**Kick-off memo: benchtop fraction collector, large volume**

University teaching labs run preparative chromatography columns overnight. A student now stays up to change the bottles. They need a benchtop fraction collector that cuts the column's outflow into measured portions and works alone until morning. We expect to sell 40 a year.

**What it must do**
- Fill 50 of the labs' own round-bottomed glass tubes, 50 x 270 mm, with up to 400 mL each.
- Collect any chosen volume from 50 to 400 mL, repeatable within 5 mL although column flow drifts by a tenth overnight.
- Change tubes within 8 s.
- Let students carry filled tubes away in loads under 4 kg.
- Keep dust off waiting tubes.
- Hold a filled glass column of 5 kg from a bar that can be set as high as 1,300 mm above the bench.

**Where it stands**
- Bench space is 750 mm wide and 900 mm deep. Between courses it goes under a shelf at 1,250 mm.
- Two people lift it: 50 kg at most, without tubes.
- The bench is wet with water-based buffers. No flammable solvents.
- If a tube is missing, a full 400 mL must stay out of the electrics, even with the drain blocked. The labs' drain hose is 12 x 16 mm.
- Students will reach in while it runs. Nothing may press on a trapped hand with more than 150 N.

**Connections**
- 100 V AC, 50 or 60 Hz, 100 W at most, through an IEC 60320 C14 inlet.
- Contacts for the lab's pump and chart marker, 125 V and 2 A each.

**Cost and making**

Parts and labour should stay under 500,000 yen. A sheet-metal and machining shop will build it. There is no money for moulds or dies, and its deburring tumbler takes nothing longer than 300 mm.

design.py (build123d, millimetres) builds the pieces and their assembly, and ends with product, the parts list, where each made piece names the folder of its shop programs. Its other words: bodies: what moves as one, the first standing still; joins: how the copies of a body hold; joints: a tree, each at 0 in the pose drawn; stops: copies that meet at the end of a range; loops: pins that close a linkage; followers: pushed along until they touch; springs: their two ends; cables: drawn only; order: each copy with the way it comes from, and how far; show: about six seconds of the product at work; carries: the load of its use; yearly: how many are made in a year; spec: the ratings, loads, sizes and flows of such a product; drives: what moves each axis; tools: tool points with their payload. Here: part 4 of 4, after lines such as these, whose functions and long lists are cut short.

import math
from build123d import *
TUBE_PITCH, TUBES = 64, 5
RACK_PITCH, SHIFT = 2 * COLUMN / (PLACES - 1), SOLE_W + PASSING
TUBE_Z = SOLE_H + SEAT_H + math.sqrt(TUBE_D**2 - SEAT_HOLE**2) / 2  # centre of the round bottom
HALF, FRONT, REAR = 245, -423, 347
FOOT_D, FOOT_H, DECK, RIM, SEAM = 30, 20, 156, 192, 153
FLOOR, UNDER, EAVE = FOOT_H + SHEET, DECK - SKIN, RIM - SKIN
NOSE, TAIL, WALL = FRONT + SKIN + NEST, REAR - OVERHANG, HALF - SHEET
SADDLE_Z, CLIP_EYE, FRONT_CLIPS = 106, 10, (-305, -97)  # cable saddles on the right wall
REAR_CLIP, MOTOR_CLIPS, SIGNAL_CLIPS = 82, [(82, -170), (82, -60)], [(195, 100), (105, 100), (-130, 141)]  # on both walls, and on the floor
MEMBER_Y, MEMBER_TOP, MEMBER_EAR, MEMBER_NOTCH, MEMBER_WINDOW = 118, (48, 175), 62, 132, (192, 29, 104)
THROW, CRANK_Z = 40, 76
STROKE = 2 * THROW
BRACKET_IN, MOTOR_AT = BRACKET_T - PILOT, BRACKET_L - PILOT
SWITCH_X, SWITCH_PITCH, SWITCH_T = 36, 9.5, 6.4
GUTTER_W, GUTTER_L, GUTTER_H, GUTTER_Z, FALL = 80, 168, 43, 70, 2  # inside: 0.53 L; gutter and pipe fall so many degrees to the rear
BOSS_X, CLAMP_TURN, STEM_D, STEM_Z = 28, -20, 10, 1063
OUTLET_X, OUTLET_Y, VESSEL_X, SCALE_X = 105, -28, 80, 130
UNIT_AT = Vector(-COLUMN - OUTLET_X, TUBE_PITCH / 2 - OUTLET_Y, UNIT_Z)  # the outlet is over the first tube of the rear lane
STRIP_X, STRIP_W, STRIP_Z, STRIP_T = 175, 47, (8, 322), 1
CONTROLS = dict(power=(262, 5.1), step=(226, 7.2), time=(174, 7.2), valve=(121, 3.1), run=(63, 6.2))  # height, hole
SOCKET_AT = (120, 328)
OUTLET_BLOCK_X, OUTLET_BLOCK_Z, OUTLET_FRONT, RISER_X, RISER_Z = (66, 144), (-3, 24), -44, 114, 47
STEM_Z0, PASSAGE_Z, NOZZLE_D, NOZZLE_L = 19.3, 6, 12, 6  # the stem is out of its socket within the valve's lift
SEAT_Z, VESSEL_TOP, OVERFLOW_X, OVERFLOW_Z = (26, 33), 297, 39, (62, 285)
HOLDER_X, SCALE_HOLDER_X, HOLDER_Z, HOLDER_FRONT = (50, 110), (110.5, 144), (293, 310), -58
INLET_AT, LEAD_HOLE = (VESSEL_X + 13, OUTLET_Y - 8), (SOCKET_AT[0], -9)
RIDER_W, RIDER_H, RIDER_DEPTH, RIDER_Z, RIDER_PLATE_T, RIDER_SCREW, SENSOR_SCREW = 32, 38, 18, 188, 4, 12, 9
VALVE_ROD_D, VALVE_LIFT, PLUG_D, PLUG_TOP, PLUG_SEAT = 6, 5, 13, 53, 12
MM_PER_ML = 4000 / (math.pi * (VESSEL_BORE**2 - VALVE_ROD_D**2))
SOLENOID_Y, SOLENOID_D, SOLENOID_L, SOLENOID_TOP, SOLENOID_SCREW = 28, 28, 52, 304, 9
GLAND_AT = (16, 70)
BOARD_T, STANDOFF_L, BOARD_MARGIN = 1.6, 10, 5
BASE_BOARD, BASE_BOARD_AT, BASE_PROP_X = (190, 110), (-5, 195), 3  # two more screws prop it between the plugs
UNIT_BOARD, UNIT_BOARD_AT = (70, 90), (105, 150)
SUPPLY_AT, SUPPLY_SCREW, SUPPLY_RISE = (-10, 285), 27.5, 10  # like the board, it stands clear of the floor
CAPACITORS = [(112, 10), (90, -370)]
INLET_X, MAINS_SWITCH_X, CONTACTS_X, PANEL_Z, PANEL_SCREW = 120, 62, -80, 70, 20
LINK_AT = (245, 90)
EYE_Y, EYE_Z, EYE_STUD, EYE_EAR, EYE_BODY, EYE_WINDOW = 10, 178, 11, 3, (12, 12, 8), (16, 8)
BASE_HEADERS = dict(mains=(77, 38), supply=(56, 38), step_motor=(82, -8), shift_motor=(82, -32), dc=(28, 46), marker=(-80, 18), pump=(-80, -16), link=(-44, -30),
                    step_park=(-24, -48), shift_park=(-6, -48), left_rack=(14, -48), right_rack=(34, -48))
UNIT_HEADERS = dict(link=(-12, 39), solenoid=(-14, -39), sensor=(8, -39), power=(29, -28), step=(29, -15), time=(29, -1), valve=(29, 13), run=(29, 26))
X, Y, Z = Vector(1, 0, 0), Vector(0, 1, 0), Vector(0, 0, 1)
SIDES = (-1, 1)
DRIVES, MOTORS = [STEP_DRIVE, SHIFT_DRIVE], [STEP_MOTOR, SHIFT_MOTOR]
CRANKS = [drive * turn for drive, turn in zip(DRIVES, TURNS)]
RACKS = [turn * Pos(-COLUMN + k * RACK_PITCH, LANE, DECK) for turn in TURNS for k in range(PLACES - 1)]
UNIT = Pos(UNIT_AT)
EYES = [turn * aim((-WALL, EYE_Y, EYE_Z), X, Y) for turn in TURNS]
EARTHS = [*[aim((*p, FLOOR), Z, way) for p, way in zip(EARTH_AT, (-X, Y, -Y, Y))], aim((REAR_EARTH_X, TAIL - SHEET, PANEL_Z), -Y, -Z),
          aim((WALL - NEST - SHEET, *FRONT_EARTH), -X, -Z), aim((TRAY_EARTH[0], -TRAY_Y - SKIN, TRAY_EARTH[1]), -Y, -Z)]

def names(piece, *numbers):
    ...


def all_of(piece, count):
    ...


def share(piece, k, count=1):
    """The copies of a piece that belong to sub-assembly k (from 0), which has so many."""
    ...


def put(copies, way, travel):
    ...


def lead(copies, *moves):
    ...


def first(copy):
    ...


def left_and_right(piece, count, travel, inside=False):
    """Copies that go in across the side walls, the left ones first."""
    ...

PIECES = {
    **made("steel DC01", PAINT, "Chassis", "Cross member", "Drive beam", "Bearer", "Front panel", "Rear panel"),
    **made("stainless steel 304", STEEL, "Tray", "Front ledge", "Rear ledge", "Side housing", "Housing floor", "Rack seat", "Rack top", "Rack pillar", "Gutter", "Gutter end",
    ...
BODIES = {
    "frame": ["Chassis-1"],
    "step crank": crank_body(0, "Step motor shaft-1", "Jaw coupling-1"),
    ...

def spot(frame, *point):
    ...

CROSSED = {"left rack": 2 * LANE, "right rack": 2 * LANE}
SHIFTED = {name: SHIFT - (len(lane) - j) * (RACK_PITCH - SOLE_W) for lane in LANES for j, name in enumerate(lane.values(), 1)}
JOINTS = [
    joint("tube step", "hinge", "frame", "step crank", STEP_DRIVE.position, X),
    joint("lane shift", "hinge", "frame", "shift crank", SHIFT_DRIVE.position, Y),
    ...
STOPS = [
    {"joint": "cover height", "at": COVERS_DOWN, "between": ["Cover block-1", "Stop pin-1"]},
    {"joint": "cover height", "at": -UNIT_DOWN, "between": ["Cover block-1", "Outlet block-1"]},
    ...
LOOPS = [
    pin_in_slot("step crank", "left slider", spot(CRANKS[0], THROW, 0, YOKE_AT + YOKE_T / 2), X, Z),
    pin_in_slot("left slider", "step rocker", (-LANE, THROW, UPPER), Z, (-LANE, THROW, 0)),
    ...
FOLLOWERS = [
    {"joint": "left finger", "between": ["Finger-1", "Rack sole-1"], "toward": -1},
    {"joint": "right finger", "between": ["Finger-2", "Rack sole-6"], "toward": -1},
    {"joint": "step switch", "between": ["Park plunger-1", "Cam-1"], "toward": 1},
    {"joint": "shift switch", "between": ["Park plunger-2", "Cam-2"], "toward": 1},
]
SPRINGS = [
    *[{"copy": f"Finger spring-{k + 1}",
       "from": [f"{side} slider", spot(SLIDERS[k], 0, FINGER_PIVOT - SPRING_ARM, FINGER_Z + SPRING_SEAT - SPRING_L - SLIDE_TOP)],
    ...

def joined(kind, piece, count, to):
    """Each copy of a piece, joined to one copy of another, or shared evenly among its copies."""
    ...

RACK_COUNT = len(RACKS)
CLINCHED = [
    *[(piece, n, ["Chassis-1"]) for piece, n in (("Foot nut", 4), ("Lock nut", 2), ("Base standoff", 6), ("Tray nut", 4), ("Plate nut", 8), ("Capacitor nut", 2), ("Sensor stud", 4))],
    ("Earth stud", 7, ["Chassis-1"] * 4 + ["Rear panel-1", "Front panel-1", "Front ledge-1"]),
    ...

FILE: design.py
JOINS = [
    # Spot welds
    *[j for piece, n in (("Cross member", 2), ("Bearer", 2), ("Drive beam", 1)) for j in joined("weld", piece, n, ["Chassis-1"])],
    *joined("weld", "Bearer", 2, names("Cross member", 2, 1)),
    *joined("weld", "Housing floor", 2, all_of("Side housing", 2)),
    # TIG welds; those of tray, gutters and pipes run all round and are tried with water
    *joined("weld", "Rack pillar", 4 * RACK_COUNT, all_of("Rack top", RACK_COUNT)),
    *joined("weld", "Rack pillar", 4 * RACK_COUNT, all_of("Rack seat", RACK_COUNT)),
    *[[c, "Tray-1", "weld"] for c in ("Front ledge-1", "Rear ledge-1", *all_of("Drip rim", 2))],
    *joined("weld", "Splash skirt", 4, all_of("Drip rim", 2)),
    *[j for piece in ("Gutter outlet", "Gutter end", "Overflow pipe") for j in joined("weld", piece, 2, all_of("Gutter", 2))],
    *[[pipe, c, "weld"] for k, pipe in enumerate(("Left drain pipe-1", "Right drain pipe-1")) for c in share("Gutter outlet", k) + share("Hose barb", k)],
    *joined("solder", "Post head", 2, all_of("Extension", 2)),  # silver, with the torch
    *joined("rests", "Tube", TUBES * RACK_COUNT, all_of("Rack seat", RACK_COUNT)),
    *[[cover, rod, "rests"] for cover in ("Front cover-1", "Rear cover-1") for rod in all_of("Support rod", 2)],
    *[j for piece, n, sheets in CLINCHED for j in joined("press", piece, n, sheets)],
    *joined("press", "Finger pin", 2, all_of("Slider", 2)),
    *joined("press", "Slider pin", 2, all_of("Slider", 2)),
    *joined("press", "Crosshead pin", 2, all_of("Crosshead", 2)),
    *joined("press", "Stop pin", 2, all_of("Post", 2)),
    *joined("press", "Rocker bush", 2, all_of("Rocker", 2)),
    *joined("press", "Inner ring", 4, all_of("Crankshaft", 2)),
    *joined("press", "Outer ring", 4, all_of("Bearing housing", 2)),
    *joined("press", "Tube insert", 2, all_of("Extension", 2)),
    ["Plug pin-1", "Valve rod-1", "press"],
    *[["O-ring-1", c, "press"] for c in ("Vessel-1", "Outlet block-1")],  # only squeezed between them, and pulled out by hand
    ["Time knob-1", "Time potentiometer-1", "press"],
    ["Pivot clip-1", "Pivot post-1", "snap"],
    ["Mains switch-1", "Rear panel-1", "snap"],
    *[[c, "Unit front-1", "glue"] for c in ("Control strip-1", "Power lamp-1", "Valve lamp-1")],
    # Medium threadlocker, on what turns or shakes
    *[j for place, n in (("Bracket", 8), ("Flange", 6), ("Step motor", 4), ("Shift motor", 4)) for j in joined("glue", f"{place} screw", n, all_of(f"{place} nut", n))],
    *joined("glue", "Guide rod screw", 8, names("Guide rod", 1, 2, 1, 2, 3, 4, 3, 4)),
    ["Pivot screw-1", "Pivot post-1", "glue"],
    *joined("glue", "Crank screw", 2, all_of("Crank", 2)),
    *joined("glue", "Roller nut", 2, all_of("Roller", 2)),
    *joined("glue", "Coupling screw", 4, ["Jaw coupling-1", "Shift coupling-1"]),
    *joined("glue", "Rod collar screw", 8, all_of("Rod collar", 8)),
    *joined("glue", "Pusher screw", 4, all_of("Push rod", 4)),
    ["Arm screw-1", "Solenoid plunger-1", "glue"],
]


def rack_steps(k):
    return {"group": f"rack {k + 1}", "steps": [
        first(f"Rack seat-{k + 1}"), put(share("Rack pillar", k, 4), Z, 40), put(share("Rack top", k), Z, 10),
        put(share("Rack sole", k), -Z, 10), put(share("Sole screw", k, 4), -Z, 20)]}


def earth_steps(numbers, way):
    """Each stud is pressed in from behind; lug, toothed washer and nut go on from this way."""
    return [put(names("Earth stud", *numbers), -way, 12), *[put(names(piece, *numbers), way, 10) for piece in ("Earth lug", "Earth washer", "Earth nut")]]


def drive_steps(k, name, coupling):
    """Each drive is built and turned over on the bench; axis points to the motor, and side to where the crank rests."""
    n, (axis, side) = k + 1, ((X, Y), (-Y, -X))[k]
    rings = lambda j: [f"Inner ring-{2 * k + j}", f"Outer ring-{2 * k + j}"]
    keys = share("Key", k, 2)
    return [
        {"group": f"{name} shaft", "steps": [
            first(f"Crankshaft-{n}"), put(rings(1), axis, 55), put(f"Bearing spacer-{n}", axis, 45), put(rings(2), axis, 35), put(f"Bearing housing-{n}", -axis, 45)]},
        {"group": f"{name} crank", "steps": [first(f"Crank-{n}"), put(f"Roller-{n}", -axis, 20), put(f"Roller nut-{n}", axis, 10)]},
        {"group": f"{name} drive", "steps": [
            first(f"{name} bracket-1"), lead(share("Flange nut", k, 3), axis * 5, side * 75), lead(all_of(f"{name} motor nut", 4), -axis * 5, side * 85),
            put(f"@{name} shaft", -axis, 30), put(share("Flange screw", k, 3), -axis, 40), put(keys[0], -side, 10),
            put(f"@{name} crank", -axis, 15), put(f"Crank screw-{n}", -side, 10),
            lead(f"Cam-{n}", axis * 26, side * 65), put(keys[1], -side, 45),
            put([f"Park switch-{n}", f"Park plunger-{n}"], -side, 30), put(share("Switch screw", k, 2), axis, 70),
            put(f"{coupling}-1", axis, 60), put([f"{name} motor-1", f"{name} motor shaft-1"], axis, 35), put(all_of(f"{name} motor screw", 4), axis, 140),
            put(share("Coupling screw", k, 2), side, 45)]},
        lead(f"@{name} drive", axis * 12, Z * 180), put(share("Bracket screw", k, 4), Z, 110),
    ]


def slide_steps(k, pipe):
    n, out, down = k + 1, (-X, X)[k], Y.rotate(Axis.X, -FALL)
    yoke = [put("Yoke-1", X, 15), put(share("Yoke screw", 0, 2), X, 25)] if k == 0 else []
    return [
        {"group": f"slider {n}", "steps": [
            first(f"Slider-{n}"), put(f"Slider pin-{n}", Z, 20), put(f"Finger spring-{n}", Z, 30), put(f"Finger-{n}", Z, 20), put(f"Finger pin-{n}", out, 45),
            *yoke, put(share("Guide rod", k, 2), Y, 170)]},
        {"group": f"outlet {n}", "steps": [first(f"Gutter outlet-{n}"), put(share("Gutter stud", k, 2), Z, 12)]},
        {"group": f"end {n}", "steps": [first(f"Gutter end-{n}"), put(share("Gutter stud", k + 2, 2), Z, 12)]},
        {"group": f"slide {n}", "steps": [
            first(f"Gutter-{n}"), put(f"Overflow pipe-{n}", -Z, 30), put(f"@outlet {n}", Y, 25), put(f"@end {n}", -Y, 25), put(f"{pipe}-1", down, 10), put(f"Hose barb-{n}", down, 10),
            put(f"@slider {n}", Z, 130), put(share("Guide rod screw", 2 * k, 2), -Y, 12), put(share("Guide rod screw", 2 * k + 1, 2), Y, 12)]},
        put(f"@slide {n}", Z, 180),
    ]


def pusher_steps(k):
    """Collars, crosshead and springs are held in line, and the rods go in through them; the far collars are then pushed home against the springs."""
    n, out = k + 1, (-X, X)[k]
    yoke = [put("Yoke-2", -Y, 15), put(share("Yoke screw", 1, 2), -Y, 25)] if k == 0 else []
    return [
        put(share("Rod guide", 2 * k + 1), -out, 20), put(share("Guide screw", 2 * k + 1, 2), out, 15),
        put(share("Rod guide", 2 * k), -out, 20), put(share("Guide screw", 2 * k, 2), out, 15),
        {"group": f"crosshead {n}", "steps": [first(f"Crosshead-{n}"), put(f"Crosshead pin-{n}", Z, 20), *yoke]},
        put(f"@crosshead {n}", Z, 180), put(share("Rod collar", 2 * k, 2), Z, 80), put(share("Relief spring", k, 2), Z, 80), put(share("Push rod", k, 2), out, 420),
        lead(share("Rod collar", 2 * k + 1, 2), -out * 15, Z * 80), put(share("Rod collar screw", k, 4), Z, 10),
        put(f"Pusher-{n}", out, 30), put(share("Pusher screw", k, 2), out, 12),
        {"group": f"housing {n}", "steps": [first(f"Side housing-{n}"), lead(share("Housing nut", k, 4), out * 8, -Z * 70), put(f"Housing floor-{n}", -Z, 20)]},
        put(f"@housing {n}", out, 90), lead(share("Housing screw", k, 4), -out * 24, Z * 60),
    ]


ORDER = [
    first("Chassis-1"),
    *[step for n, way in ((1, Y), (2, -Y)) for step in (
        {"group": f"member {n}", "steps": [first(f"Cross member-{n}"), put(f"Bearer-{3 - n}", way, 20)]}, put(f"@member {n}", way, 320))],
    {"group": "drive beam", "steps": [first("Drive beam-1"), put(share("Bracket nut", 1, 4), -Z, 25)]}, put("@drive beam", -Y, 220),
    put(all_of("Foot nut", 4), Z, 10),
    put("Lock nut-1", -X, 6), put("Lock nut-2", X, 6),
    put([*all_of("Base standoff", 6), *all_of("Capacitor nut", 2), *all_of("Tray nut", 4), *share("Bracket nut", 0, 4)], -Z, 15), *left_and_right("Plate nut", 4, 6, True),
    *earth_steps((1, 2, 3), Z), put("Earth stud-4", -Z, 12),
    *left_and_right("Sensor stud", 2, 12), *left_and_right("Rack sensor", 1, 12, True), *left_and_right("Sensor nut", 2, 8, True),
    put(all_of("Foot", 4), -Z, 15),
    put(names("Cable saddle", *range(5, 10)), Z, 10), put(names("Saddle screw", *range(5, 10)), -Z, 10),
    *left_and_right("Post plate", 1, 10), *left_and_right("Plate screw", 4, 10), *left_and_right("Post block", 1, 10),
    *[lead(share("Block screw", k, 4), -side * X * 40, Z * 180) for k, side in enumerate(SIDES)],
    *slide_steps(0, "Left drain pipe"), *slide_steps(1, "Right drain pipe"), put(all_of("Gutter nut", 8), -Z, 12),
    *[step for side, numbers in ((1, (1, 2, 3)), (-1, (4,))) for step in (
        lead(names("Cable saddle", *numbers), Z * 60, -side * X * 20, Z * 40), put(names("Saddle screw", *numbers), side * X, 10))],
    put(all_of("Supply spacer", 2), Z, 10), put(["Power supply-1", "Base board-1"], Z, 180), put(all_of("Supply screw", 2), -Z, 18), put(all_of("Base board screw", 6), Z, 10),
    *pusher_steps(0), *pusher_steps(1),
    *drive_steps(0, "Step", "Jaw coupling"), *drive_steps(1, "Shift", "Shift coupling"),
    put(["Step capacitor-1", "Shift capacitor-1"], Z, 180), put(all_of("Capacitor screw", 2), Z, 10),
    put("Pivot post-1", Z, 180), put("Pivot screw-1", -Z, 18),
    *[step for n in (2, 1) for step in ({"group": f"rocker {n}", "steps": [first(f"Rocker-{n}"), put(f"Rocker bush-{n}", -Z, 10)]}, put(f"@rocker {n}", Z, 60))],
    put("Pivot clip-1", -X, 20),
    put("Link socket-1", -X, 15), put("Link nut-1", X, 14),
    {"group": "rear panel", "steps": [
        first("Rear panel-1"), *left_and_right("Rear nut", 3, 6, True), put(share("Sill nut", 1, 2), Z, 6), put(all_of("Inlet nut", 4), -Y, 6), *earth_steps([5], -Y),
        put(["Mains inlet-1", "Mains switch-1", "Contact terminals-1"], Y, 50), put(all_of("Rear screw", 4), Y, 10)]},
    {"group": "front panel", "steps": [first("Front panel-1"), *left_and_right("Front nut", 4, 6, True), put(share("Sill nut", 0, 2), Z, 6), *earth_steps([6], -X)]},
    put("@rear panel", Y, 60), put(names("Panel screw", 4, 5), -X, 10), put(names("Panel screw", 9, 10), X, 10), put(share("Sill screw", 1, 2), -Z, 10),
    *[{"group": f"rim {k + 1}", "steps": [first(f"Drip rim-{k + 1}"), put(share("Splash skirt", k, 2), -Z, 10)]} for k in range(2)],
    {"group": "tray", "steps": [
        first("Tray-1"), put("@rim 1", -Z, 10), put("@rim 2", -Z, 10), put("Front ledge-1", -Y, 20), put("Rear ledge-1", Y, 20), put(all_of("Divider nut", 2), -Z, 10), *earth_steps([7], -Y)]},
    put("@tray", Z, 70), put(all_of("Tray screw", 4), Z, 10),
    # The tray's earth wire, which is all that joins it to the harness, is bolted to the floor through the open front; the front panel goes on last and comes off first
    *[lead(f"{piece}-4", Z * 12, -Y * 70) for piece in ("Earth lug", "Earth washer", "Earth nut")],
    put("@front panel", -Y, 65), put(names("Panel screw", 1, 2, 3), -X, 10), put(names("Panel screw", 6, 7, 8), X, 10), put(share("Sill screw", 0, 2), -Z, 10),
    *left_and_right("Ledge screw", 2, 10), put("Tray knob-1", X, 30), put("Tray knob-2", -X, 30),
    put(all_of("Divider seal", 3), Z, 40), put("Divider-1", Z, 40), put(all_of("Divider screw", 3), Z, 15),
    *[step for k in range(RACK_COUNT) for step in (rack_steps(k), put(f"@rack {k + 1}", Z, 170))],
    put(all_of("Tube", TUBES * RACK_COUNT), Z, 130),
    *[{"group": f"post {n}", "steps": [first(f"Post-{n}"), put(f"Stop pin-{n}", -Y, 30)]} for n in (1, 2)],
    put("@post 1", -X, 20), put("@post 2", X, 20), *left_and_right("Post cap", 1, 20), *left_and_right("Clamp knob", 4, 45),
    {"group": "covers", "steps": [
        first("Tie rod-1"), *left_and_right("Cover block", 1, 25), put(all_of("Support rod", 2), -Y, 320), put([*all_of("Tie knob", 2), *all_of("Support knob", 2)], Z, 22),
        put(all_of("Cover screw", 4), Z, 12)]},
    put("@covers", Z, 540), *left_and_right("Block knob", 1, 20),
    *[step for k, side in enumerate(("Front", "Rear")) for step in (
        {"group": f"{side} cover", "steps": [
            first(f"{side} cover-1"), put(share("Cross rod", k), Z, 10), put(share("Cross rod screw", k, 2), Z, 15), put(share("Cross rod nut", k, 2), -Z, 10)]},
        put(f"@{side} cover", Z, 60))],
    {"group": "rider", "steps": [
        first("Scale-1"), put("Rider-1", Y, 10), put("Rider plate-1", -Y, 10), put([*all_of("Rider screw", 2), "Volume screw-1"], -Y, 10),
        put("Level sensor-1", -X, 10), put(all_of("Sensor screw", 2), -X, 15)]},
    {"group": "valve", "steps": [first("Valve plug-1"), put("Valve rod-1", Z, 15), put("Plug pin-1", X, 14)]},
    {"group": "vessel", "steps": [first("Vessel-1"), put("@valve", Z, 280), put("Vessel holder-1", Z, 40), put("Inlet fitting-1", Z, 14)]},
    {"group": "solenoid", "steps": [
        first("Solenoid bracket-1"), put(all_of("Mount nut", 2), Y, 5), put(["Solenoid-1", "Solenoid plunger-1"], -Z, 15), put(all_of("Solenoid screw", 2), Z, 10),
        put("Lift arm-1", Z, 10), put("Arm screw-1", Z, 22)]},
    {"group": "unit back", "steps": [first("Unit back-1"), put("Gland-1", Y, 12), put("Gland nut-1", -Y, 10)]},
    {"group": "unit", "steps": [
        first("Unit front-1"), put(all_of("Unit standoff", 4), -Y, 12), *left_and_right("Unit nut", 3, 6, True), put("Vessel nut-1", Y, 6), put("Control strip-1", -Y, 10),
        put("Outlet block-1", -Y, 10), put(share("Holder screw", 0, 2), Y, 20), put("Passage plug-1", X, 22),
        put("O-ring-1", Z, 10), put("@rider", Z, 15), put("Scale holder-1", Z, 60), put("Holder screw-3", Y, 20),
        lead("@vessel", Z * VALVE_LIFT, -Y * 70), put("Vessel screw-1", -Y, 15), put("@solenoid", Y, 110), put(all_of("Mount screw", 2), -Y, 60),
        put(all_of("Hanger", 2), -Y, 10), put(all_of("Hanger screw", 2), Y, 20),
        put("Sensor socket-1", -Y, 15), put("Socket nut-1", Y, 15), put("Sensor plug-1", -Y, 10),
        put(["Power lamp-1", "Valve lamp-1", "Step button-1", "Run switch-1", "Time potentiometer-1"], Y, 20), put([*all_of("Bush nut", 2), "Toggle nut-1"], -Y, 16), put("Time knob-1", -Y, 12),
        put("Unit board-1", Y, 60), put(all_of("Unit board screw", 4), Y, 10),
        put("@unit back", Y, 70), *left_and_right("Unit screw", 3, 10)]},
    put("@unit", Z, 420), put(all_of("Hanger knob", 2), -X, 20), put("Link plug-1", -X, 10),
    put(all_of("Post collar", 2), Z, 15),
    *[{"group": f"extension {n}", "steps": [first(f"Extension-{n}"), put(f"Post head-{n}", Z, 20), put(f"Tube insert-{n}", -Z, 15)]} for n in (1, 2)],
    put("@extension 1", Z, 570), put("@extension 2", Z, 570), put(all_of("Collar screw", 2), -Y, 20),
    put("Crossbar-1", X, 590), put(all_of("Head screw", 2), Z, 10), put("Crossbar knob-1", X, 12),
    put("Bosshead-1", Y, 30), put("Wing screw-1", -Z, 45), put(["Clamp stem-1", "Clamp jaws-1"], Vector(0, -1).rotate(Axis.Z, CLAMP_TURN), 110), put("Wing screw-2", Z, 45),
]


def cable(d, finish, *corners, on="frame", frame=Location(), ends_on=None, since=0):
    """A cable along straight runs, rounded at each corner; from corner number "since" it goes with the body ends_on."""
    points = [(frame * Pos(*c)).position for c in corners]
    ways = [(b - a).normalized() for a, b in zip(points, points[1:])]
    through = [(0, points[0], ways[0])]
    for k, (before, after) in enumerate(zip(ways, ways[1:]), 1):
        reach = 3.3 * d * math.tan(math.radians(before.get_angle(after) / 2))
        through += [(k, points[k] - before * reach, before), (k, points[k] + after * reach, after)]
    through.append((len(ways), points[-1], ways[-1]))
    return {"d": d, "finish": f"{finish} rubber", "through": [[ends_on if ends_on and k >= since else on, list(p), list(w)] for k, p, w in through]}


def base_header(name, height, pole=0):
    """From a header of the base board straight up."""
    x, y = (a + b for a, b in zip(BASE_BOARD_AT, BASE_HEADERS[name]))
    return [(x + pole, y, z) for z in (FOOT_H + STANDOFF_L + BOARD_T, height)]


def unit_header(name, depth, pole=0):
    """From a header of the unit board straight back, in the unit's frame."""
    x, z = UNIT_BOARD_AT[0] + UNIT_HEADERS[name][0], UNIT_BOARD_AT[1] - UNIT_HEADERS[name][1]
    return [(x, y, z + pole) for y in (STANDOFF_L + BOARD_T, depth)]


def unit_cable(d, finish, *corners, **more):
    return cable(d, finish, *corners, on="volume unit", frame=UNIT, **more)


def control_wires(name, depth, end, pitch, colours=("red", "black"), x=STRIP_X):
    """Side by side from a header to the tabs of a lamp, switch or potentiometer."""
    places = [k - (len(colours) - 1) / 2 for k in range(len(colours))]
    return [unit_cable(1.2, colour, *unit_header(name, depth + 1.5 * k, 2.5 * k), *[(x, y, CONTROLS[name][0] + pitch * k) for y in (depth + 1.5 * k, end)])
            for k, colour in zip(places, colours)]


def in_unit(*points):
    return [tuple(Vector(p) - UNIT_AT) for p in points]


def down_the_wall(eye, out):
    """From a rack sensor down to the height of the wall's saddles, so far out from their middle."""
    bush = (eye * Pos(0, -EYE_BODY[1] / 2, EYE_BODY[2] / 2)).position
    return [bush, bush - Z * 12, (math.copysign(WALL_X + out, bush.X), bush.Y, SADDLE_Z)]


def from_right_wall(name, out):
    """Through the last saddle on the right wall, down and across the floor, and through the cross member's window to the base board, 45 below the crosshead."""
    (x, _, _), _ = header = base_header(name, 58)
    y, z = SIGNAL_CLIPS[0][1] + out, FLOOR + CLIP_EYE
    return [(WALL_X + out, y, SADDLE_Z), (WALL_X + out, y, z), (x, y, z), (x, y, 58), *header[::-1]]


def from_left_wall(name):
    """Through the saddles on the left wall and on the floor, and along the back of the cross member to the base board."""
    (x, _, _), _ = header = base_header(name, 58)
    (clip, y), z, behind = SIGNAL_CLIPS[2], FLOOR + CLIP_EYE, MEMBER_Y + 7
    return [(-WALL_X, y, SADDLE_Z), (-WALL_X, y, z), (clip + 10, y, z), (clip + 30, behind, z), (x, behind, z), (x, behind, 58), *header[::-1]]


def along_floor():
    """Forward through the motor lead's saddles on the floor, and over the sill of the cross member between them."""
    (x, front), (_, rear) = MOTOR_CLIPS
    return [(x, y, FLOOR + CLIP_EYE + rise) for y, rise in ((rear + 20, 0), (rear - 20, 0), (-MEMBER_Y, 6), (front + 20, 0), (front - 15, 0))]


INLET_Y, SWITCH_Y, TERMINAL_X, TERMINAL_Z = TAIL - 48, TAIL - 20, SUPPLY_AT[0] + 52, FLOOR + SUPPLY_RISE + 11
LUGS, WALL_X = [spot(earth, 15, 0, 2) for earth in EARTHS], WALL - CLIP_EYE
LUG = LUGS[0]
STEP_BUSH, SHIFT_BUSH = ((drive * Pos(m["square"] / 2 + 3, m["offset"], MOTOR_AT + m["head"] + m["body"] - 16)).position for drive, m in zip(DRIVES, MOTORS))
STEP_PARK, SHIFT_PARK = ((crank * Pos(-SWITCH_X - 6, 0, BRACKET_IN + SWITCH_T / 2)).position for crank in CRANKS)


def terminal(k, out):
    """Into terminal k of the supply: +24 V, 0 V, earth, N, L."""
    return [(x, SUPPLY_AT[1] + 8 * (k - 2), TERMINAL_Z) for x in (TERMINAL_X + out, TERMINAL_X)]


def mains_wires(s, colour):
    """Live (s = 1) or neutral: inlet to switch, switch to board, board to supply."""
    z, k, tab, pole = PANEL_Z + 3.5 * s, 3.5 + s / 2, INLET_X + 9.1 * s, 4 * s
    y, over, down = INLET_Y - 16 - 4 * s, terminal(k, 21 + 3 * s), base_header("mains", z, pole)
    return [
        cable(2.4, colour, (tab, INLET_Y, PANEL_Z), (tab, y, PANEL_Z), (MAINS_SWITCH_X + 5, y, z), (MAINS_SWITCH_X + 5, SWITCH_Y, z)),
        cable(2.4, colour, (MAINS_SWITCH_X - 5, SWITCH_Y, z), (MAINS_SWITCH_X - 5, 250, z), *down[::-1]),
        cable(2.4, colour, *base_header("supply", 60, pole), (*over[0][:2], 60), *over),
    ]


def capacitor_wires(bush, out, at):
    """From a motor's lead bush to the two tabs of its capacitor."""
    start = [bush + Z * 3 + Z.cross(out) * 1.5 * s for s in SIDES]
    bends = [p + out * (9 + 2 * s) + Z * (15 + 2 * s) for s, p in zip(SIDES, start)]
    return [cable(1.8, "red", p, (q.X, q.Y, p.Z), q, (at[0] + 8 * s, q.Y, q.Z), *[(at[0] + 8 * s, at[1] + 15.5, z) for z in (q.Z, FLOOR + 34)]) for s, p, q in zip(SIDES, start, bends)]


def park_wires(tabs, out, *corners):
    """A twin lead that forks to the two tabs of a parking switch."""
    fork = tabs + out * 24
    return [cable(2.8, "grey", fork, *corners),
            *[cable(1.2, "grey", tabs + Z * 7 * s, tabs + Z * 7 * s + out * 6, fork - out * 6, fork) for s in SIDES]]


# Rails: 100 V 1 A from the inlet, through its 5 A fuse and the two-pole mains switch. The motors run one at a time.
#        24 V 1 A from the enclosed supply (0.4 A used at most); 5 V from a regulator on each board (40 mA).
# Stop: the run switch on the unit's face carries the 24 V of stop relay K5 and of both motor relays, so that it breaks each motor's live twice, whatever the sequencer does.
# Earth: from the inlet to its own stud and on to the supply; a wire each from the chassis to rear panel, front panel and the tray with its ledges.
#        The wires to front panel and tray have service loops: either goes 200 off its place with its earth on.
#        Motor brackets and side housings are screwed to bare metal. The volume unit carries 24 V only.
# Step motor (0.25 A) and shift motor (0.7 A): relays K1 and K2 (6 A) of the base board, a sheathed lead each, and two wires to the run capacitor.
#        Their friction brakes are built in and need no output.
# Parking switches (twin leads) and rack sensors (three cores, 15 mA): four inputs of the sequencer on the base board. Their leads keep to walls and floor, clear of all that moves.
#        The valve opens only with both cranks parked and a rack before the left sensor; the lanes shift only when both racks have left their sensors.
# Marker and pump contacts (125 V 2 A): relays K3 and K4, fused and behind a barrier of their own, a sheathed twin lead each to the rear terminals.
# Link, eight cores and a shield: 24 V, 0 V, valve, level, run, step, drain time and beam, from the base board through socket, plug and gland to the unit board.
# Solenoid (0.25 A): transistor Q1 of the unit board, two wires. Level sensor: its pulsed emitter and amplifier, four cores through the socket on the face.
# Lamps, button, toggle and potentiometer: wires to a header each on the unit board. There is no fan.
CABLES = [
    *mains_wires(1, "black"), *mains_wires(-1, "white"),
    cable(2.6, "green", (INLET_X, INLET_Y, PANEL_Z), (INLET_X, INLET_Y - 10, PANEL_Z), (INLET_X, INLET_Y - 10, 50), (104, LUG[1], LUG[2]), LUG),
    cable(2.4, "green", LUG, (95, LUG[1], LUG[2]), *terminal(2, 34)),
    cable(2.6, "green", LUGS[1], (LUGS[1][0], 300, LUG[2]), (*LUGS[4][:2], 36), LUGS[4]),
    cable(2.6, "green", LUGS[2], *[(x, y, LUG[2]) for x, y in ((LUGS[2][0], -362), (125, -362), (125, -396), (225, -396))], (*LUGS[5][:2], 40), LUGS[5]),
    cable(2.6, "green", LUGS[3], *[(x, LUGS[6][1], z) for x, z in ((LUGS[6][0], LUG[2]), (-220, LUG[2]), (-220, 90), (LUGS[6][0], 90))], LUGS[6]),
    *[cable(1.8, colour, *base_header("dc", 63 + 3 * k, 4 * k - 2), (*terminal(k, 9)[0][:2], 63 + 3 * k), *terminal(k, 9)) for k, colour in enumerate(("red", "blue"))],
    cable(5, "black", *base_header("step_motor", STEP_BUSH.Z - 2), STEP_BUSH + Vector(0, 30, -2), STEP_BUSH - Z * 2),
    cable(5, "black", *base_header("shift_motor", 52), (91, 125, 52), (91, 15, 52), *along_floor(), (95, -225, 52), (130, -330, 52),
          (130, SHIFT_BUSH.Y, SHIFT_BUSH.Z - 2), SHIFT_BUSH - Z * 2),
    *capacitor_wires(STEP_BUSH, Y, CAPACITORS[0]), *capacitor_wires(SHIFT_BUSH, X, CAPACITORS[1]),
    *park_wires(STEP_PARK, -Y, STEP_PARK - Y * 36, (-20, STEP_PARK.Y - 36, 26), (-20, 95, 26), (-20, 95, 58), *base_header("step_park", 58)[::-1]),
    *park_wires(SHIFT_PARK, X, SHIFT_PARK + X * 60, *[(x, FRONT_CLIPS[0] - 25, SADDLE_Z) for x in (190, WALL_X - 2)], *from_right_wall("shift_park", -2)),
    cable(3, "grey", *down_the_wall(EYES[0], 0), *from_left_wall("left_rack")),
    cable(3, "grey", *down_the_wall(EYES[1], 2), *from_right_wall("right_rack", 2)),
    *[cable(4.5, "grey", *base_header(name, z), (CONTACTS_X + x, 285, z), (CONTACTS_X + x, 305, PANEL_Z), (CONTACTS_X + x, TAIL - 10, PANEL_Z))
      for name, x, z in (("marker", -7.5, PANEL_Z - 8), ("pump", 7.5, PANEL_Z + 8))],
    cable(5, "grey", *base_header("link", LINK_AT[1]), (BASE_BOARD_AT[0] + BASE_HEADERS["link"][0], *LINK_AT), (12 - HALF, *LINK_AT)),
    unit_cable(6, "grey", *unit_header("link", 38), (GLAND_AT[0], 38, GLAND_AT[1]), (GLAND_AT[0], 125, GLAND_AT[1]),
               *in_unit((-322, 150, 590), (-322, 150, 30), (-322, LINK_AT[0], 30), (-322, *LINK_AT), (-HALF - 39, *LINK_AT)), ends_on="frame", since=5),

    *[unit_cable(1.6, colour, *unit_header("solenoid", 56 - 2 * s, 1.25 * s), *[(VESSEL_X + 2 * s, y, SOLENOID_TOP - SOLENOID_L + 3) for y in (56 - 2 * s, SOLENOID_Y + SOLENOID_D / 2 + 3)])
      for s, colour in zip(SIDES, ("red", "black"))],
    unit_cable(3, "grey", *unit_header("sensor", 40), (SOCKET_AT[0], 40, SOCKET_AT[1]), (SOCKET_AT[0], 12, SOCKET_AT[1])),
    *control_wires("power", 46, 7, 2.5), *control_wires("step", 38, 17, 5), *control_wires("time", 30, 7, 5, ("red", "yellow", "black"), STRIP_X - 12),
    *control_wires("valve", 30, 7, 2.5), *control_wires("run", 38, 17, 5),
    unit_cable(2.2, "grey", (SOCKET_AT[0], -21, SOCKET_AT[1]), (SOCKET_AT[0], -30, SOCKET_AT[1]), (SOCKET_AT[0], -30, HOLDER_Z[1] + 3), (*LEAD_HOLE, HOLDER_Z[1] + 3), (*LEAD_HOLE, 110),
          (SCALE_X - RIDER_W / 2 - 3, OUTLET_Y + 2, 110), (SCALE_X - RIDER_W / 2 - 3, OUTLET_Y + 2, RIDER_Z - 13), ends_on="rider", since=6),
]


def push(drive, turns, racks, start, travel, seconds):
    """One turn of a crank. The racks wait until the finger or pusher has taken up its overtravel, and then go with it, each up to its own end."""
    met, step = math.degrees(math.acos(1 - (STROKE - travel) / THROW)), 15
    chord = THROW * (1 - math.cos(math.radians(step / 2)))
    steps, last = [], 0
    for angle in (met, *range(75, 180, step), 180 - step / 2, 180, 360):
        stroke = THROW * (1 - math.cos(math.radians(min(angle, 180))))
        moved = {name: min(start + stroke - (STROKE - travel) + chord * (angle >= 90), end) for name, end in racks.items()}
        steps.append({"move": {drive: 360 * turns + angle, **moved}, "seconds": round(seconds * (angle - last) / 360, 3), "steady": True})
        last = angle
    return steps


DISCHARGE = [{"move": {"discharge": lift}, "seconds": 0.15} for lift in (VALVE_LIFT, 0)]
SHOW = [
    {"move": {"volume": 100 * MM_PER_ML}, "seconds": 0.6},
    *[step for k in range(TUBES) for step in DISCHARGE + push("tube step", k, CROSSED, k * TUBE_PITCH, TUBE_PITCH, 0.8)],
    *push("lane shift", 0, SHIFTED, 0, SHIFT, 1.4),
]

FEED = spot(UNIT, *INLET_AT, HOLDER_Z[1] + 12)
WATER = 9.81 * 0.4  # a full tube, in newtons
product = {
    "name": "Large-volume fraction collector, 50 tubes of 400 mL",
    "yearly": 40,
    "pieces": PIECES,
    "bodies": BODIES,
    "joins": JOINS,
    "joints": JOINTS,
    "stops": STOPS,
    "loops": LOOPS,
    "followers": FOLLOWERS,
    "springs": SPRINGS,
    # At 50 Hz. The gearheads give 66% of the motors' torque, the larger one 8 N m at most.
    "drives": [
        {"joint": "tube step", "by": ["Step motor-1", "Step motor shaft-1"], "rated": 2.3, "peak": 2.4, "speed": 105, "brake": True},
        {"joint": "lane shift", "by": ["Shift motor-1", "Shift motor shaft-1"], "rated": 8, "peak": 8, "speed": 105, "brake": True},
        {"joint": "discharge", "by": ["Solenoid-1", "Solenoid plunger-1"], "rated": 8, "peak": 12, "speed": 50},
    ],
    "tools": [{"on": f"Rack seat-{n}", "at": spot(RACKS[n - 1], 0, 0, TUBE_Z + 100), "payload_kg": 2} for n in range(1, RACK_COUNT + 1)],
    "carries": [
        {"on": all_of("Rack seat", RACK_COUNT), "newtons": round(WATER * TUBES * RACK_COUNT)},
        {"on": ["Crossbar-1"], "newtons": 50},  # a filled glass column
    ],
    "cables": CABLES,
    "order": ORDER,
    "show": SHOW,
    "spec": {
        "size": [660, 770, None],  # the height of 1,500 is with the stand drawn out
        "grams": 45000,
        "volts": 100,
        "watts": 100,
        # Two and ten full racks at a friction of 0.35, with that of the guides: 1.1 and 5.6 N m at mid-stroke.
        "work": [
            {"drive": "tube step", "by": "motor", "out": "left slider", "travel": STROKE, "newtons": 28, "rated": 2300},
            {"drive": "lane shift", "by": "motor", "out": "front crosshead", "travel": STROKE, "newtons": 140, "rated": 8000},
        ],
        "flows": [
            {"of": "water", "in": FEED, "out": spot(UNIT, OUTLET_X, OUTLET_Y, OUTLET_BLOCK_Z[0] - NOZZLE_L + 1), "open": {"discharge": VALVE_LIFT}, "shut": {"discharge": 0}, "bore": 2.5},
            {"of": "water", "in": FEED, "out": spot(UNIT, OVERFLOW_X, OUTLET_Y, OVERFLOW_Z[0] + 1), "bore": 2.5},
        ],
    },
}
